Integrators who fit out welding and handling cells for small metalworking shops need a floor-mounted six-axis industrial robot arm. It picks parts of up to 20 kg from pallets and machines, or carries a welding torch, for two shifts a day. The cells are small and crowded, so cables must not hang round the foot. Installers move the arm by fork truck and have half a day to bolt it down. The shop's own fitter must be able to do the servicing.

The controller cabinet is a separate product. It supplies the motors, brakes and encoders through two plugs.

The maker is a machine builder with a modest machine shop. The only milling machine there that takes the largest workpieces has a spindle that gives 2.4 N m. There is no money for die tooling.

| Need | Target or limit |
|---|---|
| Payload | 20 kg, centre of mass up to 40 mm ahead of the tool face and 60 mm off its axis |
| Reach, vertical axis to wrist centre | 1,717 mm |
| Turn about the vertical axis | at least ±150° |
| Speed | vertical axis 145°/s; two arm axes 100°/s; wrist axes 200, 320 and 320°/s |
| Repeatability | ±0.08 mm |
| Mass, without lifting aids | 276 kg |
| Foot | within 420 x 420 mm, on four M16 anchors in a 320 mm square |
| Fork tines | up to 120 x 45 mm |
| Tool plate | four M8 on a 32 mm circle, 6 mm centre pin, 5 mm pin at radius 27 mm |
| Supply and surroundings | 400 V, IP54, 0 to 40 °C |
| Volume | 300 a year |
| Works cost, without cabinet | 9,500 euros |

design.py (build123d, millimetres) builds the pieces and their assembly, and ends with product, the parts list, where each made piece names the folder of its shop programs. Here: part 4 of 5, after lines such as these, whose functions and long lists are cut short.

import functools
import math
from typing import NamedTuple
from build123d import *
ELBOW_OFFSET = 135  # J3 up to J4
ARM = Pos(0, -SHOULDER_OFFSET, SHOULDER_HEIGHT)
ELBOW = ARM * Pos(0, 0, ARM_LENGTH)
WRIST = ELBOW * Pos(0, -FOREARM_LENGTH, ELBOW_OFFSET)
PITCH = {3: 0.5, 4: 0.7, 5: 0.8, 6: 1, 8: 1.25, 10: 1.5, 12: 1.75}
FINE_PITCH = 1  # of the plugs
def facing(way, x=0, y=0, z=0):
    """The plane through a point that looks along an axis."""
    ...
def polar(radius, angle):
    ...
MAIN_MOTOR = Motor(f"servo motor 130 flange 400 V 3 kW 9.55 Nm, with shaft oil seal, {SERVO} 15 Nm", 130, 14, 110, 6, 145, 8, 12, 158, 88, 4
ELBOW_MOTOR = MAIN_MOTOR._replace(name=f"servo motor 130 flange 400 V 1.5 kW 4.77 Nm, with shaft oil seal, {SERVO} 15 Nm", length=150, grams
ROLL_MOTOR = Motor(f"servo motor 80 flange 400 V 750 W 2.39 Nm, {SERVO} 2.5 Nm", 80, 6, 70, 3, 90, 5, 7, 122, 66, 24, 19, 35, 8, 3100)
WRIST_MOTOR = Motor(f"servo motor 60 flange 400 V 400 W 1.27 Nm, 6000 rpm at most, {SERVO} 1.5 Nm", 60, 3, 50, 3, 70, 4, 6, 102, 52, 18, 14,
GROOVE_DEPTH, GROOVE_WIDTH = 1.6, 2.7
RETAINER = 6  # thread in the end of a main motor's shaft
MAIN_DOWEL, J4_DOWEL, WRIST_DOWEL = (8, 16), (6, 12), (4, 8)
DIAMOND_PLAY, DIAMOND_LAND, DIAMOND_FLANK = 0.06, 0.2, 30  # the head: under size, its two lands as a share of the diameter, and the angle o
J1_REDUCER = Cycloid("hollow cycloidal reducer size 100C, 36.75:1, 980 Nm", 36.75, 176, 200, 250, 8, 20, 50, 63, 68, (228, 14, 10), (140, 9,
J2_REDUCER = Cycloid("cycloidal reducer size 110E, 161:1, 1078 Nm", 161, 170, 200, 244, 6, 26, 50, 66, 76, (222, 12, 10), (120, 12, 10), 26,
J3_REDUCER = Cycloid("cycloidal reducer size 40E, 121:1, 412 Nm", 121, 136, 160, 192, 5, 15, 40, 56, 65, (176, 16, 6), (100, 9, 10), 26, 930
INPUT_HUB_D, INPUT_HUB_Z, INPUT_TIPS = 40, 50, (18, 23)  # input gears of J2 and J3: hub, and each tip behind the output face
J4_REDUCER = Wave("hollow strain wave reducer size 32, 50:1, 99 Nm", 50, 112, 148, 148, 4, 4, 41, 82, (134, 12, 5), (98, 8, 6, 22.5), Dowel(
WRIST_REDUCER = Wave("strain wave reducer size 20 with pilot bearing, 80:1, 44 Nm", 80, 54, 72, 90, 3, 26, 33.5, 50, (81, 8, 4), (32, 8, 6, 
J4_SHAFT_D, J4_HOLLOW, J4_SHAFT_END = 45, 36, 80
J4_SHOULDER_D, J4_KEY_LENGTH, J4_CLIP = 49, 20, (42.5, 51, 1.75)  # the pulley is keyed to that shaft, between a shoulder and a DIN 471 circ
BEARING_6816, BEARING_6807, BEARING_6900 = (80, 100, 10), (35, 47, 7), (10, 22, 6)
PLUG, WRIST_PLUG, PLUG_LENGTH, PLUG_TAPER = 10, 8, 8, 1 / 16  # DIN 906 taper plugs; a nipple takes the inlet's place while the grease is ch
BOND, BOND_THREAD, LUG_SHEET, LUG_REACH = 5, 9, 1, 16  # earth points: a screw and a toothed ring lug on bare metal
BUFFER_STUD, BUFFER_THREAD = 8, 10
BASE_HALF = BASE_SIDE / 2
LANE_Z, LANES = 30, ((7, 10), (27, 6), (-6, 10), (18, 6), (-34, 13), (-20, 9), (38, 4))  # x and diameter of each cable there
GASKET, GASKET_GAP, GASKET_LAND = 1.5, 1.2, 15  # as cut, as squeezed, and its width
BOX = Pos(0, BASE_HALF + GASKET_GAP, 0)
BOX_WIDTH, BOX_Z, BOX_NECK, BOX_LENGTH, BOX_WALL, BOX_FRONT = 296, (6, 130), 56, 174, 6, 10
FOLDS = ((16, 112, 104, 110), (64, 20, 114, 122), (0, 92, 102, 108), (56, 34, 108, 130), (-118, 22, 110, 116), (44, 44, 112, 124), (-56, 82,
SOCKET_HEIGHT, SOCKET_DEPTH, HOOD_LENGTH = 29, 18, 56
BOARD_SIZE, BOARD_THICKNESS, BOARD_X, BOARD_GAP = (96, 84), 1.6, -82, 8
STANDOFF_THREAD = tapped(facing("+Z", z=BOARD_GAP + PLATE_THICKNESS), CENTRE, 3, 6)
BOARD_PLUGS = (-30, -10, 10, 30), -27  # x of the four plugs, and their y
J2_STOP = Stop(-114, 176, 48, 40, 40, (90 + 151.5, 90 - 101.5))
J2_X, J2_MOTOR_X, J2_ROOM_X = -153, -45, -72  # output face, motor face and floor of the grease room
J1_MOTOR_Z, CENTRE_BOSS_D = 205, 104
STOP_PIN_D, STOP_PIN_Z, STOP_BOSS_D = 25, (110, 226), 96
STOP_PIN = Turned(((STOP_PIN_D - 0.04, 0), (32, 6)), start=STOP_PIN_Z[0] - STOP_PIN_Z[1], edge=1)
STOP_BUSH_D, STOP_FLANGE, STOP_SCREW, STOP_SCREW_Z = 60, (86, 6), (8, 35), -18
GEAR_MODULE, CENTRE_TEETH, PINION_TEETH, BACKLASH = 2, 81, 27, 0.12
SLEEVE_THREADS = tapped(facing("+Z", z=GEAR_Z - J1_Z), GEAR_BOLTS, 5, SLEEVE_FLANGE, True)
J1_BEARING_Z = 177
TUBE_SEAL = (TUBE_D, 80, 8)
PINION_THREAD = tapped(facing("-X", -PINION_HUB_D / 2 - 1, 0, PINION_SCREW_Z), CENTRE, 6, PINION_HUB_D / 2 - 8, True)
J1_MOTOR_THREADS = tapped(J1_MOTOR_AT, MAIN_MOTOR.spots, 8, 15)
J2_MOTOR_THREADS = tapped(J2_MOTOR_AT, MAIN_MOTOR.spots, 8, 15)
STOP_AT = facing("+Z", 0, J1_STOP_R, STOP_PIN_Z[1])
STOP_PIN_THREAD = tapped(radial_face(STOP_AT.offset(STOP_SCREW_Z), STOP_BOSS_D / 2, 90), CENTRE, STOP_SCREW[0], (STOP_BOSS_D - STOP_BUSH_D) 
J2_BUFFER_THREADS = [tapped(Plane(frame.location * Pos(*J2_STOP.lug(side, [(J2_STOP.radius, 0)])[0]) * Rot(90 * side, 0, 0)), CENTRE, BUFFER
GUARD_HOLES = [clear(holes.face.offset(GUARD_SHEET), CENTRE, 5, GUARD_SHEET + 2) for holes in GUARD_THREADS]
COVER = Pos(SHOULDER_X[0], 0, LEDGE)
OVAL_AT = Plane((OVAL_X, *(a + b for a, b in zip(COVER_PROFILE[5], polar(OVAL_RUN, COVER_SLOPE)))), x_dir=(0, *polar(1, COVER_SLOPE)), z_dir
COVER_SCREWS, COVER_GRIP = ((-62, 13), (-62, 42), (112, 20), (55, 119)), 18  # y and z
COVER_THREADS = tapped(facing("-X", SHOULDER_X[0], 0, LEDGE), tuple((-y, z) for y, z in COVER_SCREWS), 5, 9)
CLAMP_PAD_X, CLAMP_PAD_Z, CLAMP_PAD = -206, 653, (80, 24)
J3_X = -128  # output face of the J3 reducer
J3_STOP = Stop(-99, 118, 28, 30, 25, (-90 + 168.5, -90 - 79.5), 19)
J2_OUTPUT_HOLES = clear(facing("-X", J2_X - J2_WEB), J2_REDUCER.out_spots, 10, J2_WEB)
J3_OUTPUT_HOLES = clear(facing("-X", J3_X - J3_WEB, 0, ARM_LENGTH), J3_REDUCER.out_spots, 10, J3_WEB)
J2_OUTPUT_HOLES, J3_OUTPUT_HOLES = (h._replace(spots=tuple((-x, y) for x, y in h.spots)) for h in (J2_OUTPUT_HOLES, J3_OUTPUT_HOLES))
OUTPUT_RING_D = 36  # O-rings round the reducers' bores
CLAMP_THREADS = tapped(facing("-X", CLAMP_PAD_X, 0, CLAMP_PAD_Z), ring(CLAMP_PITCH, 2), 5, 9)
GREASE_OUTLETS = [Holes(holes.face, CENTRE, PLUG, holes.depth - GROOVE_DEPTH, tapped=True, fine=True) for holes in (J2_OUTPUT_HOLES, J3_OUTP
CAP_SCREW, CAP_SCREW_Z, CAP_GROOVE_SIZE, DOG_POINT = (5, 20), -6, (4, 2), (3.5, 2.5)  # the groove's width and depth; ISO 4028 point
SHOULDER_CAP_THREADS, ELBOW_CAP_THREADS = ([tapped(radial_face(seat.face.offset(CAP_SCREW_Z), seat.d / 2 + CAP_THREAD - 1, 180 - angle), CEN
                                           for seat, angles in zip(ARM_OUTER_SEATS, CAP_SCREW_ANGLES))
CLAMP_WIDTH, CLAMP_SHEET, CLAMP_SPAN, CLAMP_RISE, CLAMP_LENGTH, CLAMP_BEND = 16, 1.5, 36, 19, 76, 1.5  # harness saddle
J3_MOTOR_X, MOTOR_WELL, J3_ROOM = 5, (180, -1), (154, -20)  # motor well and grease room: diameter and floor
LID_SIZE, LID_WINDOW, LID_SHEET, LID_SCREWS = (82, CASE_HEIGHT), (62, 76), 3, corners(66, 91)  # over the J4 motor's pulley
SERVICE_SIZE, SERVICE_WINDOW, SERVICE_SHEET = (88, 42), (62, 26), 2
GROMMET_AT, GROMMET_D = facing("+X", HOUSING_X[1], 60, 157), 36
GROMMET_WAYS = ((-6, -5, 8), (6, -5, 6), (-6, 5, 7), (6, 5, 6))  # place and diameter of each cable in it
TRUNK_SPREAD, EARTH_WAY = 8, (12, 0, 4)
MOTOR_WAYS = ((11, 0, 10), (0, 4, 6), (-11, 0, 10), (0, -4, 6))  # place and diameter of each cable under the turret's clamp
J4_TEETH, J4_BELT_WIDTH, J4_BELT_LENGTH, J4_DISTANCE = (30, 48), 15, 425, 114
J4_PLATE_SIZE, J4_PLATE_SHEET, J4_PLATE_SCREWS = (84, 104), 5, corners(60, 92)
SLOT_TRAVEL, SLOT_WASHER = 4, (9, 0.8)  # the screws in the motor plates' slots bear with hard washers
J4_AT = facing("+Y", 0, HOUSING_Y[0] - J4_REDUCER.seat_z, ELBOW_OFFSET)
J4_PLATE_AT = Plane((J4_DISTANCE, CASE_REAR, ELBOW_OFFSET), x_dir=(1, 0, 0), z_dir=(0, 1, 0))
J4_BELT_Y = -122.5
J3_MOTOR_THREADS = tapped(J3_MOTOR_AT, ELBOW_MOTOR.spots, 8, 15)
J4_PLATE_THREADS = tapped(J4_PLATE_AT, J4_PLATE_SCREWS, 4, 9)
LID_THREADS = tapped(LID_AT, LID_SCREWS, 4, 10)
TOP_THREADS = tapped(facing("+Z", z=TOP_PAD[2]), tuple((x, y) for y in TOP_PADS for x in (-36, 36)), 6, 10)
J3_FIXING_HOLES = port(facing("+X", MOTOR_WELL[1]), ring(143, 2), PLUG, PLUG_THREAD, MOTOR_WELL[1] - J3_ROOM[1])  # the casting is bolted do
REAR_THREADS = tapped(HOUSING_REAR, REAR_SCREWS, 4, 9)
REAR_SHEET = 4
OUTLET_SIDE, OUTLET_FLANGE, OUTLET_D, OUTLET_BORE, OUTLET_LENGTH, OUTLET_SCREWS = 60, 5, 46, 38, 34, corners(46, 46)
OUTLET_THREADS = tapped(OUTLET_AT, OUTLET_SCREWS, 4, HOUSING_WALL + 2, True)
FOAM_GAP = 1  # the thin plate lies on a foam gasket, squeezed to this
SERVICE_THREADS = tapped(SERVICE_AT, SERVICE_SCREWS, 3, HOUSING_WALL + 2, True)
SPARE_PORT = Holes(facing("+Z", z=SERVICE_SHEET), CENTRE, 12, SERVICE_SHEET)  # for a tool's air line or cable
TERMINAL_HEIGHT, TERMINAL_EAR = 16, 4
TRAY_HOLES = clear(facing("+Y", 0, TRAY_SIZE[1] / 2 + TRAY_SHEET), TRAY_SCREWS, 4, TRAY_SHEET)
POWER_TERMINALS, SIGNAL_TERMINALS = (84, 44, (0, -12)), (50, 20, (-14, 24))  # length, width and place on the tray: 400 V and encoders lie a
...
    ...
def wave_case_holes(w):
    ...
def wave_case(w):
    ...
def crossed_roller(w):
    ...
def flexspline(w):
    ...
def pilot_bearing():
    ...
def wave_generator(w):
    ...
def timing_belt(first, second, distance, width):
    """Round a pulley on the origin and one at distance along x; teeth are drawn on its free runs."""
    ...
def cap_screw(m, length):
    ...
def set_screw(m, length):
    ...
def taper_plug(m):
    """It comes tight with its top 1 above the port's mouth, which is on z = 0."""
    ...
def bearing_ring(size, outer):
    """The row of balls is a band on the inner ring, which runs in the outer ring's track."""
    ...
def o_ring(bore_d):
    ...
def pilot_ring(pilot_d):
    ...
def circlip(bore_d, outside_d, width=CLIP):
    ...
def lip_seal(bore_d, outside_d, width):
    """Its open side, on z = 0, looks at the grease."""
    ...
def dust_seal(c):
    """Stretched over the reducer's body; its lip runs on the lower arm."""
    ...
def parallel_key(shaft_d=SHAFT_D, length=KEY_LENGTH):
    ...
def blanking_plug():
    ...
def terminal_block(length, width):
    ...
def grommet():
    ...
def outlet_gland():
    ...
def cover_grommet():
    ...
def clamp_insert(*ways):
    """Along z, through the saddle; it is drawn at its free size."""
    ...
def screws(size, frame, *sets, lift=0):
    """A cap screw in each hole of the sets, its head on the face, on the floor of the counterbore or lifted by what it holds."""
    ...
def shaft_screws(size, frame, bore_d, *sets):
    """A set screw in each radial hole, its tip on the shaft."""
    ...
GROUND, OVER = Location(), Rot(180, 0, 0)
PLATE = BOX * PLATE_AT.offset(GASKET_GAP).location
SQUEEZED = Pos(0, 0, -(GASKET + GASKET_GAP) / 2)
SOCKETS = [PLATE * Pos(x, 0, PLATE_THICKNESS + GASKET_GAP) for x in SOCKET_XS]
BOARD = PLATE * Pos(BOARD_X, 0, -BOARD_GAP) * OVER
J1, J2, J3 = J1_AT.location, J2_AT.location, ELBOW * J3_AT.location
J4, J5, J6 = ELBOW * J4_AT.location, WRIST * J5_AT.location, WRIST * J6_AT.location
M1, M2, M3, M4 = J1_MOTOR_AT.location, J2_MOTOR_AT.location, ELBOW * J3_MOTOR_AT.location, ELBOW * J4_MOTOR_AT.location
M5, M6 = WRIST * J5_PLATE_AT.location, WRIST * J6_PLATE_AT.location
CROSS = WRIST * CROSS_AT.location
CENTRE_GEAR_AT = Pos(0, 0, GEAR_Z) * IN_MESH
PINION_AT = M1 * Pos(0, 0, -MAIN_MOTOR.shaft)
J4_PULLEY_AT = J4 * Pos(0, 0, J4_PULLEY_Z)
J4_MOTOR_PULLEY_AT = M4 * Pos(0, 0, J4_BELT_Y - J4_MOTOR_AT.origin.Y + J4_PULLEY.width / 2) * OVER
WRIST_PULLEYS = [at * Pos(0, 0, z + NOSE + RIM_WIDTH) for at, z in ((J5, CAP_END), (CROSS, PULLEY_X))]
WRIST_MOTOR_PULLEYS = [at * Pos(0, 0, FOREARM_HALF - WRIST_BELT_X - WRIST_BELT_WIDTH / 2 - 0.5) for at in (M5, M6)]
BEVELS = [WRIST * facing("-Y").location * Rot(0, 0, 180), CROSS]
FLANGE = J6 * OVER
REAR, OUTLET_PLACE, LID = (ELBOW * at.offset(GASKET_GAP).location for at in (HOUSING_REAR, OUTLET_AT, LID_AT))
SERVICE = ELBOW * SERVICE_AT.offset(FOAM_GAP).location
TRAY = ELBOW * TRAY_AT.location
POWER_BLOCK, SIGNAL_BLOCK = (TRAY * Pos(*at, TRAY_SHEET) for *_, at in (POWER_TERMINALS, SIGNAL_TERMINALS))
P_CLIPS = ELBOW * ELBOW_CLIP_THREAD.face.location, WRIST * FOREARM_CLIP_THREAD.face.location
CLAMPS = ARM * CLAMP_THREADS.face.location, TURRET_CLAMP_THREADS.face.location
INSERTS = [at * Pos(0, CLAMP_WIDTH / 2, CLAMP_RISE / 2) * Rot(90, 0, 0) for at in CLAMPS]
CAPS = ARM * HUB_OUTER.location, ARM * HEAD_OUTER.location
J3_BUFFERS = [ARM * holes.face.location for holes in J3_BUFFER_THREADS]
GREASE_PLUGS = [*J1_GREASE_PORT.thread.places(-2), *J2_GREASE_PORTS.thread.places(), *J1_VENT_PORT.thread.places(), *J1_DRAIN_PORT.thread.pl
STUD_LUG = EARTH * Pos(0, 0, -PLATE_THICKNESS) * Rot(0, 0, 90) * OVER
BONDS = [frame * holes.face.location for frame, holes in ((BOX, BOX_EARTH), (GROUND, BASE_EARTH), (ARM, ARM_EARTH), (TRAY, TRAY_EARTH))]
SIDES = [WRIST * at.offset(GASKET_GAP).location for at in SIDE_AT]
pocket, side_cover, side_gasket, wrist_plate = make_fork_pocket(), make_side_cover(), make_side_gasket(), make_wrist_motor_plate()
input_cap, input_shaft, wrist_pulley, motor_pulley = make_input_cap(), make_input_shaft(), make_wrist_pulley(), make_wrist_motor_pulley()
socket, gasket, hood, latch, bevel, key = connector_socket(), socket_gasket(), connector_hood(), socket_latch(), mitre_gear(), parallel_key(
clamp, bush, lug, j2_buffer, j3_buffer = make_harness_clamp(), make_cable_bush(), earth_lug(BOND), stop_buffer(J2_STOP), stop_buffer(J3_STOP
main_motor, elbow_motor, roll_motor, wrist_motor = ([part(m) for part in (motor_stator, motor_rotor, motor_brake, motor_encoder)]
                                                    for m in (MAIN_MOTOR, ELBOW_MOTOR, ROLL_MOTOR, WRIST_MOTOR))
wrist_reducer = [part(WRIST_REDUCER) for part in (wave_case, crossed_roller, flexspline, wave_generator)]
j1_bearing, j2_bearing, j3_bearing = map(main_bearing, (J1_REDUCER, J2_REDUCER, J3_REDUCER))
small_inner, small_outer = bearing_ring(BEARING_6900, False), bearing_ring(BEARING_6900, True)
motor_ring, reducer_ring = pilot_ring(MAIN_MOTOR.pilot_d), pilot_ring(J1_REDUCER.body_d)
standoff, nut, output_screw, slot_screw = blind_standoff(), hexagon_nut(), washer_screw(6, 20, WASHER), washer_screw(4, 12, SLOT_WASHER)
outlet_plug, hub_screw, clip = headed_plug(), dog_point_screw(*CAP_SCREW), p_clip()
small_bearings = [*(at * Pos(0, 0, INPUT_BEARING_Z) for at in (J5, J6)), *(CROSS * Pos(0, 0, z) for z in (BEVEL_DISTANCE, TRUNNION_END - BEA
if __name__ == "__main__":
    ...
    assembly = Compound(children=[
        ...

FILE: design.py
        Pos(0, 0, J1_BEARING_Z) * bearing_ring(BEARING_6816, True),  # Centre bearing outer ring-1
        PINION_AT * make_pinion(),  # Pinion-1
        *shaft_screws((6, 10), PINION_AT, MAIN_MOTOR.shaft_d, PINION_THREAD),  # Pinion set screw
        GROUND * make_turret(),  # Turret-1
        STOP_AT.location * make_stop_bush(),  # Stop bush-1
        STOP_AT.location * make_stop_pin(),  # Stop pin-1
        STOP_PIN_THREAD.places(STOP_SCREW[1] - 1 - (STOP_BOSS_D - STOP_PIN.outside[0][0]) / 2)[0] * set_screw(*STOP_SCREW),  # Stop pin screw-1
        GROUND * make_motor_guard(),  # Motor guard-1
        *screws((5, 8), GROUND, *GUARD_HOLES, lift=-1),  # Guard screw
        Pos(0, 0, J1_MOTOR_Z - TUBE_SEAL[2]) * lip_seal(*TUBE_SEAL),  # Tube seal-1
        *[at * main_motor[0] for at in (M1, M2)],  # Main motor stator
        *[at * main_motor[1] for at in (M1, M2)],  # Main motor rotor
        *[at * main_motor[2] for at in (M1, M2)],  # Main motor brake
        *[at * main_motor[3] for at in (M1, M2)],  # Main motor encoder
        *[at * Pos(0, 0, -MAIN_MOTOR.pilot / 2) * motor_ring for at in (M1, M2, M3)],  # Motor O-ring
        *screws((8, 25), GROUND, J1_MOTOR_THREADS, J2_MOTOR_THREADS, lift=MAIN_MOTOR.flange),  # Main motor screw
        *[at * Pos(0, 0, c.ring_z) * reducer_ring for at, c in ((J1, J1_REDUCER), (J2, J2_REDUCER))],  # Reducer O-ring
        COVER * make_cable_cover(),  # Cable cover-1
        COVER * OVAL_AT.location * cover_grommet(),  # Cover grommet-1
        *screws((5, 25), GROUND, COVER_THREADS, lift=COVER_GRIP),  # Cable cover screw
        *[at * taper_plug(PLUG) for at in GREASE_PLUGS],  # Grease plug
        *[ARM * outlet.face.location * outlet_plug for outlet in GREASE_OUTLETS],  # Outlet plug
        *[ELBOW * at * taper_plug(PLUG) for at in J3_FIXING_HOLES.thread.places()],  # Fixing plug
        *[holes.face.location * j2_buffer for holes in J2_BUFFER_THREADS],  # Stop buffer
        *[at * j3_buffer for at in J3_BUFFERS],  # J3 stop buffer
        J2 * cycloid_case(J2_REDUCER),  # J2 reducer case-1
        J2 * cycloid_carrier(J2_REDUCER),  # J2 reducer carrier-1
        J2 * input_gear(J2_REDUCER, MAIN_MOTOR, J2_MOTOR_X - J2_X, INPUT_TIPS[0]),  # J2 reducer input-1
        *[J2 * Pos(0, 0, z) * j2_bearing for z in J2_REDUCER.bearing_zs],  # J2 main bearing
        J2 * Pos(0, 0, J2_REDUCER.body_z) * main_seal(J2_REDUCER),  # J2 main seal-1
        *screws((10, 30), J2, J2_REDUCER.case_holes),  # J2 case screw
        *screws((10, 35), ARM, J2_OUTPUT_HOLES),  # J2 output screw
        J2 * Pos(0, 0, INPUT_TIPS[0]) * OVER * cap_screw(RETAINER, 50),  # J2 input screw-1
        ARM * make_lower_arm(),  # Lower arm-1
        *[at * Pos(0, 0, -GROOVE_DEPTH / 2) * o_ring(OUTPUT_RING_D) for at in (J2, J3)],  # Output O-ring
        CAPS[0] * make_shoulder_cap(),  # Shoulder cap-1
        CAPS[1] * make_elbow_cap(),  # Elbow cap-1
        *[ARM * holes.face.location * hub_screw for holes in (*SHOULDER_CAP_THREADS, *ELBOW_CAP_THREADS)],  # Hub cap screw
        *[at * clamp for at in CLAMPS],  # Harness clamp
        INSERTS[0] * clamp_insert((-TRUNK_SPREAD, 0, LANES[4][1]), (TRUNK_SPREAD, 0, LANES[5][1])),  # Clamp insert-1
        INSERTS[1] * clamp_insert(*MOTOR_WAYS),  # Motor cable insert-1
        *[at * Pos(*spot, CLAMP_SHEET) * cap_screw(5, 8) for at in CLAMPS for spot in CLAMP_THREADS.spots],  # Clamp screw

        J3 * cycloid_case(J3_REDUCER),  # J3 reducer case-1
        J3 * cycloid_carrier(J3_REDUCER),  # J3 reducer carrier-1
        J3 * input_gear(J3_REDUCER, ELBOW_MOTOR, J3_MOTOR_X - J3_X, INPUT_TIPS[1]),  # J3 reducer input-1
        *[J3 * Pos(0, 0, z) * j3_bearing for z in J3_REDUCER.bearing_zs],  # J3 main bearing
        J3 * Pos(0, 0, J3_REDUCER.body_z) * main_seal(J3_REDUCER),  # J3 main seal-1
        J3 * Pos(0, 0, J3_REDUCER.ring_z) * pilot_ring(J3_REDUCER.body_d),  # J3 O-ring-1
        J3 * Pos(0, 0, J3_REDUCER.body_z) * dust_seal(J3_REDUCER),  # Dust seal-1
        *screws((6, 30), J3, J3_REDUCER.case_holes),  # J3 case screw
        *screws((10, 25), ARM, J3_OUTPUT_HOLES),  # J3 output screw
        J3 * Pos(0, 0, INPUT_TIPS[1]) * OVER * cap_screw(RETAINER, 70),  # J3 input screw-1
        ELBOW * make_elbow_housing(),  # Elbow housing-1
        M3 * elbow_motor[0],  # J3 motor stator-1
        M3 * elbow_motor[1],  # J3 motor rotor-1
        M3 * elbow_motor[2],  # J3 motor brake-1
        M3 * elbow_motor[3],  # J3 motor encoder-1
        *screws((8, 25), ELBOW, J3_MOTOR_THREADS, lift=ELBOW_MOTOR.flange),  # J3 motor screw
        J4 * wave_case(J4_REDUCER),  # J4 reducer case-1
        J4 * crossed_roller(J4_REDUCER),  # J4 output bearing-1
        J4 * flexspline(J4_REDUCER),  # J4 flexspline-1
        J4 * wave_generator(J4_REDUCER),  # J4 wave generator-1
        *screws((5, 35), J4, wave_case_holes(J4_REDUCER)),  # J4 case screw
        J4_PULLEY_AT * make_j4_pulley(),  # J4 pulley-1
        J4 * Pos(0, 0, J4_KEY_Z) * parallel_key(J4_SHAFT_D, J4_KEY_LENGTH),  # J4 key-1
        J4 * Pos(0, 0, J4_CLIP_Z) * circlip(*J4_CLIP),  # J4 circlip-1
        J4_MOTOR_PULLEY_AT * make_j4_motor_pulley(),  # J4 motor pulley-1
        J4 * Pos(0, 0, J4_BELT_Y - J4_AT.origin.Y) * Rot(0, 0, 180) * timing_belt(J4_PULLEY, J4_MOTOR_PULLEY, J4_DISTANCE, J4_BELT_WIDTH),  # J4 belt-1
        ELBOW * J4_PLATE_AT.location * make_j4_motor_plate(),  # J4 motor plate-1
        *[ELBOW * at * slot_screw for at in J4_PLATE_THREADS.places(J4_PLATE_SHEET)],  # J4 plate screw
        M4 * roll_motor[0],  # J4 motor stator-1
        M4 * roll_motor[1],  # J4 motor rotor-1
        M4 * roll_motor[2],  # J4 motor brake-1
        M4 * roll_motor[3],  # J4 motor encoder-1
        *screws((5, 12), M4, motor_threads(ROLL_MOTOR, 0), lift=ROLL_MOTOR.flange),  # J4 motor screw
        J4 * make_j4_sleeve(),  # J4 sleeve-1
        LID * make_belt_lid(),  # Belt lid-1
        LID * SQUEEZED * make_lid_gasket(),  # Lid gasket-1
        *screws((4, 12), ELBOW, LID_THREADS, lift=GASKET_GAP + LID_SHEET),  # Lid screw
        REAR * make_elbow_cover(),  # Elbow cover-1
        REAR * SQUEEZED * make_elbow_gasket(),  # Elbow gasket-1
        *screws((4, 12), ELBOW, REAR_THREADS, lift=GASKET_GAP + REAR_SHEET),  # Elbow cover screw
        TRAY * make_terminal_tray(),  # Terminal tray-1
        *screws((4, 12), TRAY, TRAY_HOLES),  # Tray screw
        POWER_BLOCK * terminal_block(*POWER_TERMINALS[:2]),  # Terminal block-1
        SIGNAL_BLOCK * terminal_block(*SIGNAL_TERMINALS[:2]),  # Signal block-1
        *screws((4, 8), TRAY, TERMINAL_THREADS, lift=TERMINAL_EAR),  # Terminal screw
        *[at * clip for at in P_CLIPS],  # Cable clip
        *[at * Pos(0, 0, P_CLIP_FOOT) * cap_screw(5, 10) for at in P_CLIPS],  # Cable clip screw
        ELBOW * TOP_THREADS.places()[1] * cap_screw(6, 8),  # Pad screw-1
        OUTLET_PLACE * SQUEEZED * make_outlet_gasket(),  # Outlet gasket-1
        OUTLET_PLACE * make_cable_outlet(),  # Cable outlet-1
        *screws((4, 12), ELBOW, OUTLET_THREADS, lift=GASKET_GAP + OUTLET_FLANGE),  # Outlet screw
        OUTLET_PLACE * outlet_gland(),  # Outlet gland-1
        SERVICE * Pos(0, 0, -(GASKET + FOAM_GAP) / 2) * make_service_gasket(),  # Service gasket-1
        SERVICE * make_service_plate(),  # Service plate-1
        *screws((3, 8), ELBOW, SERVICE_THREADS, lift=FOAM_GAP + SERVICE_SHEET),  # Service plate screw
        SERVICE * SPARE_PORT.places()[0] * blanking_plug(),  # Blanking plug-1
        ELBOW * GROMMET_AT.location * grommet(),  # Grommet-1
        WRIST * make_forearm(),  # Forearm-1
        *[WRIST * at * output_screw for at in NECK_HOLES.places(-SPOT_FACE[1])],  # J4 output screw
        *[at * side_cover for at in SIDES],  # Side cover
        *[at * SQUEEZED * side_gasket for at in SIDES],  # Side gasket
        *screws((4, 16), WRIST, *SIDE_THREADS, lift=GASKET_GAP + SIDE_RIM),  # Side cover screw
        *[at * OVER * wrist_plate for at in (M5, M6)],  # Wrist motor plate
        *[WRIST * at * slot_screw for holes in WRIST_PLATE_THREADS for at in holes.places(WRIST_PLATE_SHEET)],  # Wrist plate screw
        *[at * wrist_motor[0] for at in (M5, M6)],  # Wrist motor stator
        *[at * wrist_motor[1] for at in (M5, M6)],  # Wrist motor rotor
        *[at * wrist_motor[2] for at in (M5, M6)],  # Wrist motor brake
        *[at * wrist_motor[3] for at in (M5, M6)],  # Wrist motor encoder
        *[screw for at in (M5, M6) for screw in screws((4, 10), at, motor_threads(WRIST_MOTOR, 0), lift=WRIST_MOTOR.flange)],  # Wrist motor screw
        *[at * motor_pulley for at in WRIST_MOTOR_PULLEYS],  # Wrist motor pulley
        *[at * wrist_pulley for at in WRIST_PULLEYS],  # Wrist pulley
        WRIST * facing("+X", -WRIST_BELT_X).location * timing_belt(WRIST_PULLEY, WRIST_MOTOR_PULLEY, J5_MOTOR_Y, WRIST_BELT_WIDTH),  # J5 belt-1
        WRIST * facing("+X", WRIST_BELT_X).location * timing_belt(WRIST_PULLEY, WRIST_MOTOR_PULLEY, J6_MOTOR_Y, WRIST_BELT_WIDTH),  # J6 belt-1
        *[screw for at, p in ((J4_PULLEY_AT, J4_PULLEY), (J4_MOTOR_PULLEY_AT, J4_MOTOR_PULLEY), *((at, WRIST_MOTOR_PULLEY) for at in WRIST_MOTOR_PULLEYS))
          for screw in shaft_screws((4, 6), at, p.bore, *p.threads)],  # Pulley set screw
        *[at * wrist_reducer[0] for at in (J5, J6)],  # Wrist reducer case
        *[at * wrist_reducer[1] for at in (J5, J6)],  # Wrist output bearing
        *[at * wrist_reducer[2] for at in (J5, J6)],  # Wrist flexspline
        *[at * wrist_reducer[3] for at in (J5, J6)],  # Wrist wave generator
        *[at * pilot_bearing() for at in (J5, J6)],  # Wrist pilot bearing
        *[at * input_cap for at in (J5, J6)],  # Input cap
        *[at * input_shaft for at in (J5, J6)],  # Input shaft
        *[at * Pos(0, 0, INPUT_BEARING_Z - CLIP) * circlip(18, CAP_GROOVE[0]) for at in (J5, J6)],  # Bearing circlip
        *[at * Pos(0, 0, groove[1]) * circlip(groove[0], 13.2) for at, groove in ((J5, INPUT_GROOVE), (CROSS, CROSS_GROOVE))],  # Pulley circlip
        *[at * Pos(0, 0, INPUT_SEAL_Z) * lip_seal(*INPUT_SEAL) for at in (J5, J6)],  # Input seal
        CROSS * Pos(0, 0, CROSS_SEAL_Z) * lip_seal(*CROSS_SEAL),  # Cross shaft seal-1
        *[at * small_inner for at in small_bearings],  # Shaft bearing inner ring
        *[at * small_outer for at in small_bearings],  # Shaft bearing outer ring
        *[at * Pos(0, 0, z) * key for at, zs in ((J5, INPUT_KEYS), (J6, INPUT_KEYS), (CROSS, CROSS_KEYS)) for z in zs],  # Key
        *screws((4, 20), J5, INPUT_CAP_HOLES),  # J5 case screw
        *screws((4, 20), J6, wave_case_holes(WRIST_REDUCER)),  # J6 case screw
        *screws((6, 16), WRIST, J5_OUTPUT_SEATS),  # J5 output screw
        WRIST * make_wrist_housing(),  # Wrist housing-1
        *[WRIST * thread.face.location * taper_plug(WRIST_PLUG) for thread, _ in WRIST_GREASE_PORTS],  # Wrist grease plug
        *[at * bevel for at in BEVELS],  # Mitre gear
        *[screw for at in BEVELS for screw in shaft_screws((4, 6), at, SHAFT_D, BEVEL_THREAD)],  # Gear set screw
        CROSS * make_cross_shaft(),  # Cross shaft-1
        CROSS * make_trunnion(),  # Trunnion-1
        *screws((4, 12), CROSS, TRUNNION_HOLES),  # Trunnion screw
        CROSS * make_support_cap(),  # Support cap-1
        *screws((4, 16), CROSS, SUPPORT_HOLES),  # Support cap screw
        CROSS * SUPPORT_ZERO.places()[0] * set_screw(5, 6),  # Zero plug-1
        CROSS * Pos(0, 0, SUPPORT_X) * bearing_ring(BEARING_6807, False),  # Support bearing inner ring-1
        CROSS * Pos(0, 0, SUPPORT_X) * bearing_ring(BEARING_6807, True),  # Support bearing outer ring-1
        CROSS * Pos(0, 0, SUPPORT_X + BEARING_6807[2]) * plain_ring(41, 46.5, SUPPORT_SPRING),  # Support spring-1
        FLANGE * make_tool_flange(),  # Tool flange-1
        *screws((6, 20), FLANGE, TOOL_SCREW_HOLES),  # Tool flange screw
    ])

    # ============================================================ product

    COUNTS = {name: count for count, names in {
        2: "Fork pocket, Socket gasket, Power latch, Signal latch, Earth nut, Cable bush, Fixing plug, Output O-ring, Side gasket, Bearing circlip, Pulley circlip, J1 main bearing, J2 main bearing, J3 main bearing, "
           "Main motor stator, Main motor rotor, Main motor brake, Main motor encoder, Reducer O-ring, Stop buffer, J3 stop buffer, Harness clamp, J4 dowel, Wrist dowel, "
           "Service plate screw, Side cover, Wrist motor plate, Wrist motor stator, Wrist motor rotor, Wrist motor brake, Wrist motor encoder, Wrist motor pulley, Wrist pulley, "
           "Wrist reducer case, Wrist output bearing, Wrist flexspline, Wrist wave generator, Wrist pilot bearing, Input cap, Input shaft, Input seal, Mitre gear, Gear set screw, Wrist grease plug, "
           "Outlet plug, Tray screw, Cable clip, Cable clip screw",
        3: "Motor O-ring, Guard screw",
        4: "Pocket screw, Box screw, Standoff, Board screw, Bonding lug, Bonding screw, Cable cover screw, Clamp screw, J3 motor screw, J4 plate screw, J4 motor screw, Lid screw, "
           "Terminal screw, Outlet screw, Shaft bearing inner ring, Shaft bearing outer ring, Tool flange screw, Pulley set screw, Hub cap screw",
        6: "Grease plug, Main dowel, Centre gear screw, Elbow cover screw, Key, Trunnion screw",
        8: "Plate screw, Socket screw, Main motor screw, J4 output screw, Wrist plate screw, Wrist motor screw, J5 case screw, J6 case screw, J5 output screw, Support cap screw",
        9: "J1 output screw, J3 output screw", 12: "J2 case screw, J2 output screw, J4 case screw", 14: "J1 case screw", 16: "J3 case screw", 20: "Side cover screw",
    }.items() for name in names.split(", ")}

    def each(names):
        """Copies by name: "Key" is all of them, "Key#2" one, "Key#3-4" a run."""
        found = []
        for entry in names.split(", "):
            name, _, run = entry.partition("#")
            ends = [int(n) for n in run.split("-")] if run else [1, COUNTS.get(name, 1)]
            found += [f"{name}-{k}" for k in range(ends[0], ends[-1] + 1)]
        return found

    def spot(place, x=0, y=0, z=0):
        return [round(v, 2) for v in (place * Pos(x, y, z)).position]

    def female(*sets):
        return [{"male": False, "d": h.d, "pitch": h.pitch, "from": spot(at), "to": spot(at, z=-h.depth)} for h in sets for at in h.places()]

    def male(d, length, pitch=0):
        return [{"male": True, "d": d, "pitch": pitch or PITCH[d], "from": [0, 0, 0], "to": [0, 0, -length]}]

    YELLOW, BLACK, DARK = "#d9de32 paint", "#262626 paint", "blackened steel"
    IRON, CAST, BAR, STEEL, SHAFT, GEAR = "cast iron", "aluminium A356", "aluminium 6061-T6", "mild steel S235", "steel C45", "case-hardening steel 16MnCr5"
    MADE = {
        "Base": (IRON, BLACK), "Fork pocket": (STEEL, BLACK), "Connector box": (CAST, BLACK), "Connector plate": (STEEL, BLACK), "Battery board": ("FR4", "green plastic"),
        **{f"{cover} gasket": ("rubber EPDM", "black rubber") for cover in ("Box", "Plate", "Elbow", "Outlet", "Lid", "Side")}, "Service gasket": ("foam", "black rubber"), "Centre spacer": (SHAFT, "steel"),
        "Cable tube": (SHAFT, DARK), "Centre gear": (GEAR, "steel"), "Pinion": (GEAR, "steel"), "Turret": (IRON, YELLOW), "Cable cover": (CAST, YELLOW),
        "Lower arm": ("ductile iron", YELLOW), "Shoulder cap": (BAR, YELLOW), "Elbow cap": (BAR, YELLOW), "Harness clamp": ("steel DC01", YELLOW),
        "Elbow housing": (CAST, YELLOW), "Elbow cover": (STEEL, YELLOW), "Cable outlet": (BAR, YELLOW), "Service plate": (STEEL, "#4a4a52 paint"),
        "J4 motor plate": (STEEL, YELLOW), "J4 pulley": (BAR, "aluminium"), "J4 motor pulley": (BAR, "aluminium"), "J4 sleeve": ("acetal (POM)", "white plastic"),
        "Forearm": (CAST, YELLOW), "Side cover": (CAST, YELLOW), "Wrist motor plate": (STEEL, "zinc steel"), "Wrist motor pulley": (BAR, "aluminium"), "Wrist pulley": (BAR, "aluminium"),
        "Input cap": (SHAFT, DARK), "Input shaft": (SHAFT, "steel"), "Cross shaft": (SHAFT, "steel"), "Trunnion": (SHAFT, DARK), "Support cap": (BAR, "aluminium"),
        "Wrist housing": (CAST, BLACK), "Tool flange": (SHAFT, DARK),
        "Stop pin": ("alloy steel 42CrMo4", DARK), "Cable bush": ("acetal (POM)", "white plastic"), "Motor guard": ("steel DC01", YELLOW), "Belt lid": (STEEL, YELLOW),
        "Stop bush": (SHAFT, DARK), "Terminal tray": ("steel DC01", "zinc steel"),
    }
    # Cap screws are of class 12.9 and, like the set screws, go in with thread locker. Grease plugs, threads that go through a wall and the bare
    # joint faces (J4 motor plate, reducer flanges, wrist caps) get liquid sealant, which is not drawn
    STANDARD = {
        "ISO4762 M12x30": "Pocket screw", "ISO4762 M12x40": "J1 output screw", "ISO4762 M10x35": "J1 case screw, J2 output screw", "ISO4762 M10x30": "J2 case screw",
        "ISO4762 M10x25": "J3 output screw", "ISO4762 M8x25": "Box screw, Main motor screw, J3 motor screw", "ISO4762 M6x70": "J3 input screw", "ISO4762 M6x50": "J2 input screw",
        "ISO4762 M6x30": "J3 case screw", "ISO4762 M6x20": "Tool flange screw, Earth screw", "ISO4762 M6x16": "J5 output screw", "ISO4762 M5x35": "J4 case screw", "ISO4762 M5x25": "Cable cover screw",
        "ISO4762 M5x20": "Centre gear screw", "ISO4762 M5x12": "Plate screw, J4 motor screw", "ISO4762 M5x8": "Clamp screw, Guard screw, Bonding screw",
        "ISO4762 M4x20": "J5 case screw, J6 case screw", "ISO4762 M4x16": "Side cover screw, Support cap screw",
        "ISO4762 M4x12": "Outlet screw, Lid screw, Trunnion screw, Elbow cover screw, Tray screw", "ISO4762 M4x10": "Wrist motor screw, Socket screw",
        "ISO4762 M6x8": "Pad screw", "ISO4762 M5x10": "Cable clip screw", "ISO4762 M4x8": "Terminal screw", "ISO4762 M3x8": "Service plate screw", "ISO4762 M3x6": "Board screw",
        "ISO4026 M8x35": "Stop pin screw", "ISO4026 M6x10": "Pinion set screw", "ISO4026 M5x6": "Zero plug", "ISO4026 M4x6": "Pulley set screw, Gear set screw",
        "ISO4032 M6": "Earth nut",
    }

    def unit(name, grams, finish="steel", material="steel", **more):
        return {"bought": name, "grams": round(grams, 1), "finish": finish, "material": material, **more}

    def motor(prefix, m, finish):
        threads = {"threads": female(retainer_thread(m))} if m.shaft_d == MAIN_MOTOR.shaft_d else {}
        return {f"{prefix} stator": unit(m.name, 0.6 * m.grams, finish), f"{prefix} rotor": unit(m.name, 0.24 * m.grams, **threads),
                f"{prefix} brake": unit(m.name, 0.12 * m.grams, "copper"), f"{prefix} encoder": unit(m.name, 0.04 * m.grams, finish, "aluminium")}

    def cycloid(axis, c, finish, **input_more):
        return {f"{axis} reducer case": unit(c.name, 0.35 * c.grams, finish), f"{axis} reducer carrier": unit(c.name, 0.54 * c.grams, DARK, threads=female(c.out_holes)),
                f"{axis} reducer input": unit(c.name, 0.027 * c.grams, **input_more), f"{axis} main bearing": unit(c.name, 0.04 * c.grams, "chrome"),
                f"{axis} main seal": unit(c.name, 0.003 * c.grams, "black rubber", "rubber NBR")}

    def wave(axis, w):
        return {f"{axis} reducer case": unit(w.name, 0.52 * w.grams, "#38383e paint"), f"{axis} output bearing": unit(w.name, 0.05 * w.grams, "chrome"),
                f"{axis} flexspline": unit(w.name, 0.29 * w.grams, threads=female(w.out_holes)), f"{axis} wave generator": unit(w.name, 0.14 * w.grams)}

    def rubber(name, grams, material="rubber NBR", **more):
        return unit(name, grams, "black rubber", material, **more)

    # The two inserts differ, so that neither hood goes on the other's socket.
    POWER_CONNECTOR = "modular heavy-duty connector size 10B, 20 poles 500 V 16 A and 12 poles 250 V 10 A + PE, IP65"
    SIGNAL_CONNECTOR = "heavy-duty signal connector size 10B, 42 poles + shield, gold contacts, IP65"
    pieces = {name: {"folder": name.lower().replace(" ", "_"), "material": material, "finish": finish} for name, (material, finish) in MADE.items()}
    pieces |= {name: {"bought": size} for size, names in STANDARD.items() for name in names.split(", ")}
    pieces |= motor("Main motor", MAIN_MOTOR, YELLOW) | motor("J3 motor", ELBOW_MOTOR, YELLOW) | motor("J4 motor", ROLL_MOTOR, YELLOW) | motor("Wrist motor", WRIST_MOTOR, BLACK)
    pieces |= cycloid("J1", J1_REDUCER, DARK, threads=female(SLEEVE_THREADS)) | cycloid("J2", J2_REDUCER, YELLOW) | cycloid("J3", J3_REDUCER, YELLOW)
    pieces |= wave("J4", J4_REDUCER) | wave("Wrist", WRIST_REDUCER) | {"Wrist pilot bearing": unit(WRIST_REDUCER.name, 6, "chrome")}
    pieces |= {name: unit(f"stop buffer {stop.d} x {stop.height}, solid polyurethane 90 Shore A on a plate with M8 stud", grams, "#d9de32 plastic", "polyurethane", threads=male(BUFFER_STUD, BUFFER_THREAD))
               for name, stop, grams in (("Stop buffer", J2_STOP, 82), ("J3 stop buffer", J3_STOP, 34))}
    pieces |= {
        "Centre bearing inner ring": unit("ball bearing 6816 80x100x10", 50, "chrome"), "Centre bearing outer ring": unit("ball bearing 6816 80x100x10", 100, "chrome"),
        "Support bearing inner ring": unit("ball bearing 6807-2RS 35x47x7", 12, "chrome"), "Support bearing outer ring": unit("ball bearing 6807-2RS 35x47x7", 17, "chrome"),
        "Shaft bearing inner ring": unit("ball bearing 6900-2RS C3 10x22x6", 3, "chrome"), "Shaft bearing outer ring": unit("ball bearing 6900-2RS C3 10x22x6", 6, "chrome"),
        "Bearing circlip": unit("circlip DIN 472 22 x 1", 1.1, DARK, "spring steel", flexible=True), "Pulley circlip": unit("circlip DIN 471 10 x 1", 0.3, DARK, "spring steel", flexible=True),
        "Standoff": unit("blind self-clinching standoff M3 x 12", 1.1, "zinc steel", threads=female(STANDOFF_THREAD)),
        "Mitre gear": unit("stock mitre gear module 1.5, 20 teeth, hardened, bore 10", 55, DARK, threads=female(BEVEL_THREAD)),
        "Key": unit("parallel key DIN 6885 A 3x3x8", 0.5), "J4 key": unit("low parallel key DIN 6885-3 A 6x4x20", 3.5), "J4 circlip": unit("circlip DIN 471 45 x 1.75", 7.5, DARK, "spring steel", flexible=True),
        **{name: unit(f"taper screw plug DIN 906 M{m}x1", grams, "zinc steel", threads=male(m, PLUG_LENGTH - 1, FINE_PITCH))
           for name, m, grams in (("Grease plug", PLUG, 3.6), ("Fixing plug", PLUG, 3.6), ("Wrist grease plug", WRIST_PLUG, 2.2))},
        **{name: unit(f"diamond locating pin {d} x {length}, hardened, shank p6, head {d - DIAMOND_PLAY:g}", grams)
           for name, (d, length), grams in (("Main dowel", MAIN_DOWEL, 5), ("J4 dowel", J4_DOWEL, 2.1), ("Wrist dowel", WRIST_DOWEL, 0.6))},
        "Outlet plug": unit("screw plug with collar DIN 908 M10x1, with copper sealing ring", 8, "zinc steel", threads=male(PLUG, PLUG_LENGTH, FINE_PITCH)),
        "Hub cap screw": unit("set screw with dog point ISO 4028 M5x20", 2.2, DARK, threads=male(CAP_SCREW[0], CAP_SCREW[1] - DOG_POINT[1])),
        "Cable clip": unit("rubber-lined cable clamp DIN 3016-1, 14 x 12, for M5", 9, "zinc steel"),
        "J4 belt": rubber(f"timing belt HTD {J4_BELT_LENGTH}-5M-{J4_BELT_WIDTH}", 26, "rubber CR"),
        "J5 belt": rubber(f"timing belt HTD {WRIST_BELT_LENGTHS[0]}-5M-{WRIST_BELT_WIDTH}", 22, "rubber CR"),
        "J6 belt": rubber(f"timing belt HTD {WRIST_BELT_LENGTHS[1]}-5M-{WRIST_BELT_WIDTH}", 27, "rubber CR"),
        "Motor O-ring": rubber("O-ring 106 x 2 NBR", 1), "Reducer O-ring": rubber("O-ring 195 x 2 NBR", 2), "J3 O-ring": rubber("O-ring 155 x 2 NBR", 2),
        "Tube seal": rubber("radial shaft seal 62x80x8 NBR", 28), "Dust seal": rubber("axial lip seal ring for a 160 shaft, 188 x 10, NBR", 100), "Grommet": rubber("grommet for four cables in a 36 hole", 12, "rubber EPDM"),
        "Entry gland": rubber("split cable gland and strain relief clamp for seven cables, 96 x 34", 35, "rubber EPDM"),
        "Outlet gland": rubber("split cable gland insert for three cables, 38", 28, "rubber EPDM"),
        "J4 output screw": unit("socket cap screw M6 x 20, 12.9, with captive hardened washer 12 x 1.6", 7.8, DARK, threads=male(6, 20 - WASHER[1])),
        **{name: unit("socket cap screw M4 x 12, 12.9, with captive hardened washer 9 x 0.8", 2.3, DARK, threads=male(4, 12 - SLOT_WASHER[1])) for name in ("J4 plate screw", "Wrist plate screw")},
        "Support spring": unit("wave spring for a bearing of 47, 3 free, 1.5 fitted, 90 N", 1.5, DARK, "spring steel"),
        "Stud lug": unit("toothed ring lug M6 for earth leads", 2, "zinc steel", "copper"), "Bonding lug": unit("toothed ring lug M5 for earth leads", 1.6, "zinc steel", "copper"),
        "Input seal": rubber("radial shaft seal 12x22x5 NBR", 2), "Cross shaft seal": rubber("radial shaft seal 10x19x7 NBR", 2),
        "Drain O-ring": rubber("O-ring 14 x 2 NBR", 0.2),
        "Motor cable insert": rubber("split rubber cable clamp insert for four cables, 36 x 19", 9, "rubber EPDM"),
        "Blanking plug": unit("snap-in blanking plug for a 12 hole", 0.5, "#e0c828 plastic", "PA6"),
        "Power socket": unit(POWER_CONNECTOR, 160, BLACK, "aluminium"), "Power hood": unit(POWER_CONNECTOR, 220, BLACK, "aluminium"), "Power latch": unit(POWER_CONNECTOR, 20, "zinc steel"),
        "Signal socket": unit(SIGNAL_CONNECTOR, 160, BLACK, "aluminium"), "Signal hood": unit(SIGNAL_CONNECTOR, 220, BLACK, "aluminium"), "Signal latch": unit(SIGNAL_CONNECTOR, 20, "zinc steel"),
        "Earth seal": rubber("bonded sealing washer M6", 0.4), "Tube O-ring": rubber("O-ring 66 x 2 NBR", 0.8), "Output O-ring": rubber("O-ring 36 x 2 NBR", 0.5),
        "Cover grommet": rubber("split grommet with strain relief for two cables, for a 46 x 40 oval hole", 20, "rubber EPDM"), "Clamp insert": rubber("split rubber cable clamp insert for two cables, 36 x 19", 10, "rubber EPDM"),
        "Socket gasket": rubber("flat gasket for a heavy-duty connector size 10B", 3),

        "Terminal block": unit("plug-in terminal block, 2 rows of 11 poles at 7.62, 630 V 16 A", 110, "grey plastic", "PA6"),
        "Signal block": unit("screened plug-in signal block with screen clamps, 2 rows of 12 poles at 3.5, 50 V", 40, "zinc steel", "PA6"),
    }

    bodies = {name: each(names) for name, names in {
        "base": "Base",
        "turret": "Turret, J1 reducer case, J1 main bearing, J1 main seal, J1 case screw, Main dowel#2, Main dowel#4, Reducer O-ring, Centre bearing outer ring, Tube seal, Main motor stator, "
                  "Main motor brake, Main motor encoder, Motor O-ring#1-2, Main motor screw, Motor guard, Guard screw, Cable cover, Cover grommet, Cable cover screw, Harness clamp#2, "
                  "Motor cable insert, Clamp screw#3-4, Grease plug#1-4, Stop bush, Stop pin, Stop pin screw, Stop buffer, J2 reducer case, J2 main bearing, J2 main seal, J2 case screw",
        "lower arm": "Lower arm, J2 reducer carrier, J2 output screw, Main dowel#3, Main dowel#5, Shoulder cap, Elbow cap, Hub cap screw, Outlet plug, Harness clamp#1, "
                     "Clamp insert, Clamp screw#1-2, Bonding lug#3, Bonding screw#3, J3 stop buffer, Output O-ring, J3 reducer carrier, J3 output screw",
        "elbow": "Elbow housing, J3 reducer case, J3 main bearing, J3 main seal, J3 O-ring, Dust seal, J3 case screw, Main dowel#6, J3 motor stator, J3 motor brake, J3 motor encoder, Motor O-ring#3, "
                 "J3 motor screw, Grease plug#6, Fixing plug, J4 reducer case, J4 output bearing, J4 case screw, J4 dowel#2, J4 belt, Belt lid, Lid gasket, Lid screw, J4 motor plate, J4 plate screw, J4 motor stator, "
                 "J4 motor brake, J4 motor encoder, J4 motor screw, Elbow cover, Elbow cover screw, Terminal block, Signal block, Terminal screw, Bonding lug#4, Bonding screw#4, Cable outlet, "
                 "Outlet gland, Outlet screw, Service plate, Service plate screw, Blanking plug, Grommet, Elbow gasket, Outlet gasket, Service gasket, Terminal tray, Tray screw, "
                 "Cable clip#1, Cable clip screw#1, Pad screw",
        "forearm": "Forearm, J4 flexspline, J4 sleeve, J4 output screw, J4 dowel#1, Side cover, Side cover screw, Wrist motor plate, Wrist plate screw, Wrist motor stator, Wrist motor brake, "
                   "Wrist motor encoder, Wrist motor screw, J5 belt, J6 belt, Wrist reducer case#1, Wrist output bearing#1, Input cap#1, Input seal#1, Shaft bearing outer ring#1, J5 case screw, "
                   "Support cap, Support cap screw, Zero plug, Support bearing outer ring, Support spring, Side gasket, Bearing circlip#1, Cable clip#2, Cable clip screw#2",
        "wrist": "Wrist housing, Wrist flexspline#1, Wrist pilot bearing#1, J5 output screw, Wrist dowel#1, Wrist grease plug, Trunnion, Trunnion screw, Cross shaft seal, Support bearing inner ring, "
                 "Wrist reducer case#2, Wrist output bearing#2, Input cap#2, Input seal#2, Shaft bearing outer ring#2-4, Bearing circlip#2, J6 case screw",
        "flange": "Tool flange, Wrist flexspline#2, Wrist pilot bearing#2, Tool flange screw, Wrist dowel#2",
        "J1 input": "J1 reducer input, Centre gear, Centre gear screw, Centre spacer, Centre bearing inner ring",
        "J1 rotor": "Main motor rotor#1, Pinion, Pinion set screw",
        "J2 rotor": "Main motor rotor#2, J2 reducer input, J2 input screw",
        "J3 rotor": "J3 motor rotor, J3 reducer input, J3 input screw",
        "J4 input": "J4 wave generator, J4 pulley, J4 key, J4 circlip, Pulley set screw#1",
        "J4 rotor": "J4 motor rotor, J4 motor pulley, Pulley set screw#2",
        "J5 input": "Input shaft#1, Wrist wave generator#1, Shaft bearing inner ring#1, Key#1-2, Wrist pulley#1, Pulley circlip#1",
        "J5 rotor": "Wrist motor rotor#1, Wrist motor pulley#1, Pulley set screw#3",
        "J6 input": "Input shaft#2, Wrist wave generator#2, Shaft bearing inner ring#2, Key#3-4, Mitre gear#1, Gear set screw#1",
        "J6 cross shaft": "Cross shaft, Shaft bearing inner ring#3-4, Key#5-6, Mitre gear#2, Gear set screw#2, Wrist pulley#2, Pulley circlip#2",
        "J6 rotor": "Wrist motor rotor#2, Wrist motor pulley#2, Pulley set screw#4",
    }.items()}

    def pressed(names, into):
        guests, hosts = each(names), each(into)
        return [[guest, hosts[k % len(hosts)], "press"] for k, guest in enumerate(guests)]

    # The standoffs clinch as they are pressed in: the plate flows into an undercut below each head, which is not drawn
    joins = [*pressed("Standoff", "Connector plate"), *pressed("Cable bush", "Base, Cable tube"), *pressed("Tube seal", "Turret"),
             *pressed("Main dowel", "Base, J1 reducer case, Lower arm, J2 reducer case, Lower arm, J3 reducer case"),
             *pressed("J4 dowel, Wrist dowel", "Forearm, J4 reducer case, Wrist housing, Tool flange"),
             *pressed("Centre bearing inner ring", "J1 reducer input"), *pressed("Dust seal, Entry gland, Outlet gland", "J3 reducer case, Connector box, Cable outlet"),
             *pressed("Shaft bearing inner ring", "Input shaft, Cross shaft, Cross shaft"),
             *pressed("Input seal, Cross shaft seal", "Input cap, Trunnion"), *pressed("Support bearing inner ring", "Trunnion"), ["Grommet-1", "Elbow housing-1", "snap"],
             ["Blanking plug-1", "Service plate-1", "snap"], ["Cover grommet-1", "Cable cover-1", "snap"]]

    X, Y, Z, NX, NY, NZ = [1, 0, 0], [0, 1, 0], [0, 0, 1], [-1, 0, 0], [0, -1, 0], [0, 0, -1]

    def hinge(name, on, place, axis, moves=None, **more):
        return {"name": name, "type": "hinge", "on": on, "moves": moves or name, "at": spot(place), "axis": axis, **more}

    # The ranges are the controller's. The stops are met at J1 171 either way, J2 -101.5 and 151.5, J3 -168.5 and 79.5.
    # With J4 rolled or J2 leaning back, the folded forearm comes near the shoulder and its motor sooner: the controller keeps it out of that zone.
    joints = [hinge("J1", "base", J1, Z, "turret", range=[-170, 170]), hinge("J2", "turret", J2, X, "lower arm", range=[-100, 150]),
              hinge("J3", "lower arm", J3, X, "elbow", range=[-168, 79]), hinge("J4", "elbow", J4, NY, "forearm", range=[-180, 180]),
              hinge("J5", "forearm", J5, X, "wrist", range=[-130, 130]), hinge("J6", "wrist", J6, NY, "flange", range=[-350, 350]),
              hinge("J1 input", "turret", CENTRE_GEAR_AT, Z), hinge("J1 rotor", "turret", M1, Z), hinge("J2 rotor", "turret", M2, X), hinge("J3 rotor", "elbow", M3, X),
              hinge("J4 input", "elbow", J4_PULLEY_AT, NY), hinge("J4 rotor", "elbow", M4, NY), hinge("J5 input", "forearm", WRIST_PULLEYS[0], X), hinge("J5 rotor", "forearm", M5, X),
              hinge("J6 input", "wrist", J6 * Pos(0, 0, CAP_END), NY), hinge("J6 cross shaft", "wrist", WRIST_PULLEYS[1], X), hinge("J6 rotor", "forearm", M6, X)]

    def couple(follows, drive, between, **how):
        return {"follows": follows, "drive": drive, "between": each(between), **how}

    # The cross shaft turns in the wrist, so J5 also moves the J6 belt and rotor, one degree for one, which the controller takes out; the couples leave that out
    couples = [couple("J1 input", "J1", "J1 reducer input, J1 reducer carrier", ratio=-J1_REDUCER.ratio, unit=True),
               couple("J1 rotor", "J1 input", "Pinion, Centre gear", ratio=-CENTRE_TEETH / PINION_TEETH),
               couple("J2 rotor", "J2", "J2 reducer input, J2 reducer carrier", ratio=J2_REDUCER.ratio, unit=True),
               couple("J3 rotor", "J3", "J3 reducer input, J3 reducer carrier", ratio=-J3_REDUCER.ratio, unit=True),
               couple("J4 input", "J4", "J4 wave generator, J4 flexspline", ratio=-J4_REDUCER.ratio, unit=True),
               couple("J4 rotor", "J4 input", "J4 motor pulley, J4 pulley", belt="J4 belt-1"),
               couple("J5 input", "J5", "Wrist wave generator#1, Wrist flexspline#1", ratio=-WRIST_REDUCER.ratio, unit=True),
               couple("J5 rotor", "J5 input", "Wrist motor pulley#1, Wrist pulley#1", belt="J5 belt-1"),
               couple("J6 input", "J6", "Wrist wave generator#2, Wrist flexspline#2", ratio=-WRIST_REDUCER.ratio, unit=True),
               couple("J6 cross shaft", "J6 input", "Mitre gear#2, Mitre gear#1", ratio=-1),
               couple("J6 rotor", "J6 cross shaft", "Wrist motor pulley#2, Wrist pulley#2", belt="J6 belt-1")]

    def drive(joint, by, rated, peak, speed, **more):
        return {"joint": joint, "by": each(by), "rated": rated, "peak": peak, "speed": speed, "brake": True, **more}

    # Each rating is the lower of the reducer's own and what the motor gives through it at 80 %.
    # The controller holds J1 to half its full peak of 2450 Nm, to spare the lower arm.
    # The wrist motors reach 4750 rpm, where they still give 0.8 Nm. Their belts are set to 55 N a strand.
    drives = [drive("J1", "Main motor stator#1, Main motor rotor#1", 840, 1225, 163), drive("J2", "Main motor stator#2, Main motor rotor#2", 1078, 2695, 111),
              drive("J3", "J3 motor stator, J3 motor rotor", 412, 1029, 148), drive("J4", "J4 motor stator, J4 motor rotor", 99, 281, 222),
              drive("J5", "Wrist motor stator#1, Wrist motor rotor#1", 44, 96, 356), drive("J6", "Wrist motor stator#2, Wrist motor rotor#2", 44, 96, 354, **{"with": "J5"})]

    # Electrics. The controller cabinet, with the six drives, the 24 V supply and the two-channel stop circuit, is left out; its two cables plug in at the base.
    # Rails:  400 V three-phase from the drives, 5 kVA, by the power connector (16 A a pole); 24 V 4 A from the cabinet's brake outputs, by the same connector;
    #         5 V 2 A from the cabinet's one encoder supply (0.9 A drawn), by the signal connector; 3.6 V 0.4 mA from the two cells on the battery board, which keep the encoders counting.
    # J1, J2: 3 kW, 6 A, 18 A for under a second, drives 1 and 2; a cable each of 4 x 1.5 mm2, with 2 x 0.5 mm2 for the brake (0.9 A); encoder cables of three pairs from the battery board.
    # J3..J6: 3.4, 1.8, 1.1 and 1.1 A, 10 A peak at most, drives 3 to 6; in the arm's power cable (13 x 0.75 mm2, with 8 x 0.34 mm2 for the brakes) to the terminal block in the elbow,
    #         and in its signal cable (six pairs) to the signal block; from there a power and an encoder cable to each motor. The screens run on through board and signal block.
    #         The four to the wrist are torsion cables for 180 degrees a metre, and more than a metre of them lies between their clips.
    # Stop:   the cabinet's stop button and contactors cut the drives and the 24 V, and all six brakes close.
    # Earth:  from the power connector to the stud on the connector plate, and from there leads of 4 mm2 to the box and the base; from the terminal block to its tray in the elbow
    #         and the lower arm. Turret, elbow housing and forearm are earthed by their motors' earth cores, through the bare faces on which the motors sit.

    def run(body, frame, *points):
        return [[body, spot(frame, *point), [round(v, 3) for v in (frame * Pos(Vector(*way).normalized())).position - frame.position]] for point, way in points]

    def cable(d, *runs):
        return {"d": d, "finish": "#3a3a3a rubber", "through": [point for points in runs for point in points]}

    def from_socket(k, x, y):
        return run("base", SOCKETS[k], ((x, y, -SOCKET_DEPTH), NZ))

    def from_board(k, way=Z):
        return run("base", BOARD, ((BOARD_PLUGS[0][k], BOARD_PLUGS[1], BOARD_THICKNESS), way))

    def from_lug(body, frame, way=X):
        return run(body, frame, ((LUG_REACH, 0, 2.5), way))

    def u_turn(y, way, start, end):
        """Half a circle in the connector box, from one x and z to another; way is 1 toward the plate."""
        (x, z), (u, w) = start, end
        return run("base", BOX, ((x, y, z), (0, way, 0)), (((x + u) / 2, y + way * math.dist(start, end) / 2, (z + w) / 2), (u - x, 0, w - z)), ((u, y, w), (0, -way, 0)))

    def through_entry(k, start):
        """From the connector plate, in its fold, and through the gland."""
        (x, _, z), (*leg, near, far), lane = start[-1][1], FOLDS[k], LANES[k][0]
        return (start + u_turn(near, -1, (x, z), leg) + u_turn(far, 1, leg, (lane, LANE_Z))
                + run("base", GROUND, ((lane, BOX.position.Y + BOX_FRONT + 2, LANE_Z), NY), ((lane, BASE_HALF - 12, LANE_Z), NY)))

    def through_base(k, start, x, y, *onward):
        """A cable along its lane of the passage, three quarters round the room under the deck and up the tube: a metre of it takes the twist of J1."""
        lane, d = LANES[k]
        z, bend = 20 + x / 2, 3.2 * d
        loop = [((*polar(112 - lane, angle), z), (*polar(1, angle + 90), 0)) for angle in (140, 205, 270)]
        return cable(d, through_entry(k, start), run("base", GROUND, *loop, ((x + 98, y - 48, z), Y), ((x + 50, y, z), NX), ((x + bend, y, z), NX), ((x, y, z + bend), Z)),
                     run("turret", GROUND, ((x, y, J1_MOTOR_Z + 14), Z)), *onward)

    def under_clamp(k, *onward):
        """A motor's cable up through the turret's clamp, and out of the pocket."""
        x, y, _ = MOTOR_WAYS[k]
        return run("turret", INSERTS[1], ((x, y, CLAMP_WIDTH + 2), NZ), ((x, y, -2), NZ)) + run("turret", GROUND, *onward)

    def to_motor(body, frame, socket):
        return run(body, frame, (socket, NX))

    def at_block(block, x, y, way):
        return run("elbow", block, ((x, y, TERMINAL_HEIGHT), way))

    def up_the_arm(side, block, end, *inside):
        """Out of the turret's cover, in a loop that stands clear of the arm's walls and over J2, up inside the lower arm, under the clamp and in a loop past J3 to its block."""
        y, clamped = TRUNK_SPREAD * side, CLAMP_PAD_X - CLAMP_RISE / 2
        return (run("turret", GROUND, ((-58, y, 262), NX), ((-106, y, 262), NX), ((-149, y + 3, 305), Z))
                + run("turret", COVER * OVAL_AT.location, ((y, 0, -6), Z), ((y, 0, 10), Z))
                + run("turret", ARM, ((-204, 104 + y, -122), (-1, -0.6, 0.55)), ((-284, 48 + y, -62), (-0.9, -0.6, 0.9)))
                + run("lower arm", ARM, ((-284, 22 + y, 70), (0.9, 0, 1)), ((-228, 24 + y, 150), (0.2, 0, 1)), ((-222, 24 + y, 220), Z), ((-208, y - 28, 310), Z), ((-230, 26 + y, 400), Z),
                      ((-226, y, 480), Z), ((clamped, y, CLAMP_PAD_Z - 20), Z), ((clamped, y, CLAMP_PAD_Z + 20), Z), ((-196 - y / 2, y - 56, 868 + y / 2), (0.5, -0.45, 1)))
                + run("elbow", OUTLET_PLACE, ((0, y, OUTLET_LENGTH + 4), NZ), ((0, y, -2), NZ))
                + run("elbow", ELBOW, *inside) + at_block(block, *end, NZ))

    def out_of_elbow(k, start, *onward):
        """A cable from its block out through the grommet."""
        y, z, d = GROMMET_WAYS[k]
        return cable(d, start, run("elbow", ELBOW * GROMMET_AT.location, ((y, z, -40), Z), ((y, z, 4), Z)), *onward)

    def through_j4(start, i, j):
        """One of the wrist's leads, from its block through the elbow's clip, round the coil and along the sleeve to the forearm's clip. i and j: its side of the bundle, in x and z."""
        x, z, half = i * LEAD_SPREAD, j * LEAD_SPREAD, P_CLIP_WIDTH / 2
        first, last = (at * Pos(P_CLIP_AT[0], 0, P_CLIP_AT[1]) for at in P_CLIPS)
        coil = first * Pos(COIL_R, -half, -x - 4)
        turns = [((*polar(COIL_R - z, angle), COIL_PITCH * (180 - angle) / 360), (*polar(math.tau * COIL_R, angle + 90), -COIL_PITCH)) for angle in range(270, 270 + 360 * COIL_TURNS, 90)]
        return (start + run("elbow", first, ((z + 12, half + 23 + x, 19), (-0.7, 0, -1)), ((z, half, -x), NY), ((z, -half, -x), NY)) + run("elbow", coil, *turns)
                + run("elbow", ELBOW, ((15 + 0.7 * x, -66 - 0.7 * x, 120 + z), (-1, -1, 0)), ((x, -104, ELBOW_OFFSET + z), NY))
                + run("forearm", WRIST, ((x, J4_Y - 6, z), NY)) + run("forearm", last, ((z, half, -x), NY), ((z, -half, -x), NY)))

    def past_motors(start, end):
        """Between the wrist motors and the forearm's wall, from one x to another, and round to the front of the J5 motor."""
        return run("forearm", WRIST, ((start, J6_MOTOR_Y + 22, 38), NY), ((end, J5_MOTOR_Y - 38, 38), NY))

    # Cable ties, at the tie holes of turret and lower arm, and the cabinet's two cables, which end in the hoods, are not drawn
    cables = [
        through_base(0, from_socket(0, -10, 22), 3, 13, under_clamp(0, ((-52, 22, 380), (1, 0.5, 0)), ((10, 100, 345), (0.5, 1, -0.5)), ((66, 138, 305), X)), to_motor("turret", M1, MAIN_MOTOR.power_socket)),
        through_base(1, from_board(0), 14, 4, under_clamp(1, ((-56, 4, 378), (1, 0.3, 0.3)), ((10, 70, 392), (0.7, 1, 0)), ((72, 128, 386), X)), to_motor("turret", M1, MAIN_MOTOR.encoder_socket)),
        through_base(2, from_socket(0, -8, -12), 0, -14, under_clamp(2, ((-54, -14, 380), (1, 0, 0.3)), ((10, -16, 404), (1, 0, 0.8)), ((46, -30, 468), (0.2, 0, 1))), to_motor("turret", M2, MAIN_MOTOR.power_socket)),
        through_base(3, from_board(1), 12, -12, under_clamp(3, ((-60, -2, 386), (1, 0, 0.4)), ((30, -4, 428), (1, -0.2, 0.4)), ((122, -38, 476), (0.8, -0.2, 1))), to_motor("turret", M2, MAIN_MOTOR.encoder_socket)),
        through_base(4, from_socket(0, 7, 16), -15, 8, up_the_arm(1, POWER_BLOCK, (-32, -4), ((-40, -40, 160), Y), ((-39, -6, 166), Y))),
        through_base(5, from_board(2), -14, -8, up_the_arm(-1, SIGNAL_BLOCK, (-20, 0), ((-52, -52, 143), Y), ((-49, 44, 156), (0.25, 1, 0)))),
        cable(8, from_socket(1, 4, 22), run("base", PLATE, ((-24, 24, -46), NX)), from_board(3, NZ)),
        cable(4, from_socket(0, 10, -22), run("base", BOX, ((-88, 146, 58), (-1, 0, 0.8)), ((-108, 158, 76), (-0.5, 1, 0))), from_lug("base", STUD_LUG, NX)),
        cable(4, from_lug("base", STUD_LUG), run("base", BOX, ((-96, 170, 88), X), ((-80, 168, 70), NZ), ((-106, 166, 28), NX), ((-133, 156, 54), Z)), from_lug("base", BONDS[0], NX)),
        cable(4, through_entry(6, from_lug("base", STUD_LUG) + run("base", BOX, ((-112, 146, 106), NY))), from_lug("base", BONDS[1], NX)),
        cable(4, at_block(POWER_BLOCK, -32, -17, Z), run("elbow", ELBOW, ((-37, 4, 142), NY), ((-37, -66, 146), NY)), run("elbow", OUTLET_PLACE, ((*EARTH_WAY[:2], -7), Z), ((*EARTH_WAY[:2], OUTLET_LENGTH + 4), Z)),
              run("lower arm", ARM, ((-196, -78, 868), (-0.5, 0.45, -1))), from_lug("lower arm", BONDS[2], NX)),
        cable(4, at_block(POWER_BLOCK, 38, 14, Z), run("elbow", TRAY, ((28, 11, 32), (-1, 1, 0)), ((19, 21, 19), NZ)), from_lug("elbow", BONDS[3], NX)),
        out_of_elbow(0, at_block(POWER_BLOCK, 8, 14, Z), run("elbow", ELBOW, ((108, 82, 122), (0.2, 0.8, -1)), ((98, 118, 32), NZ)), to_motor("elbow", M3, ELBOW_MOTOR.power_socket)),
        out_of_elbow(1, at_block(SIGNAL_BLOCK, 20, -4, Z), run("elbow", ELBOW, ((150, 92, 92), (0.6, 0.4, -1)), ((176, 112, 26), NZ)), to_motor("elbow", M3, ELBOW_MOTOR.encoder_socket)),
        out_of_elbow(2, at_block(POWER_BLOCK, -4, 14, Z), run("elbow", ELBOW, ((160, 60, 156), X), ((192, 18, 138), NY)), to_motor("elbow", M4, ROLL_MOTOR.power_socket)),
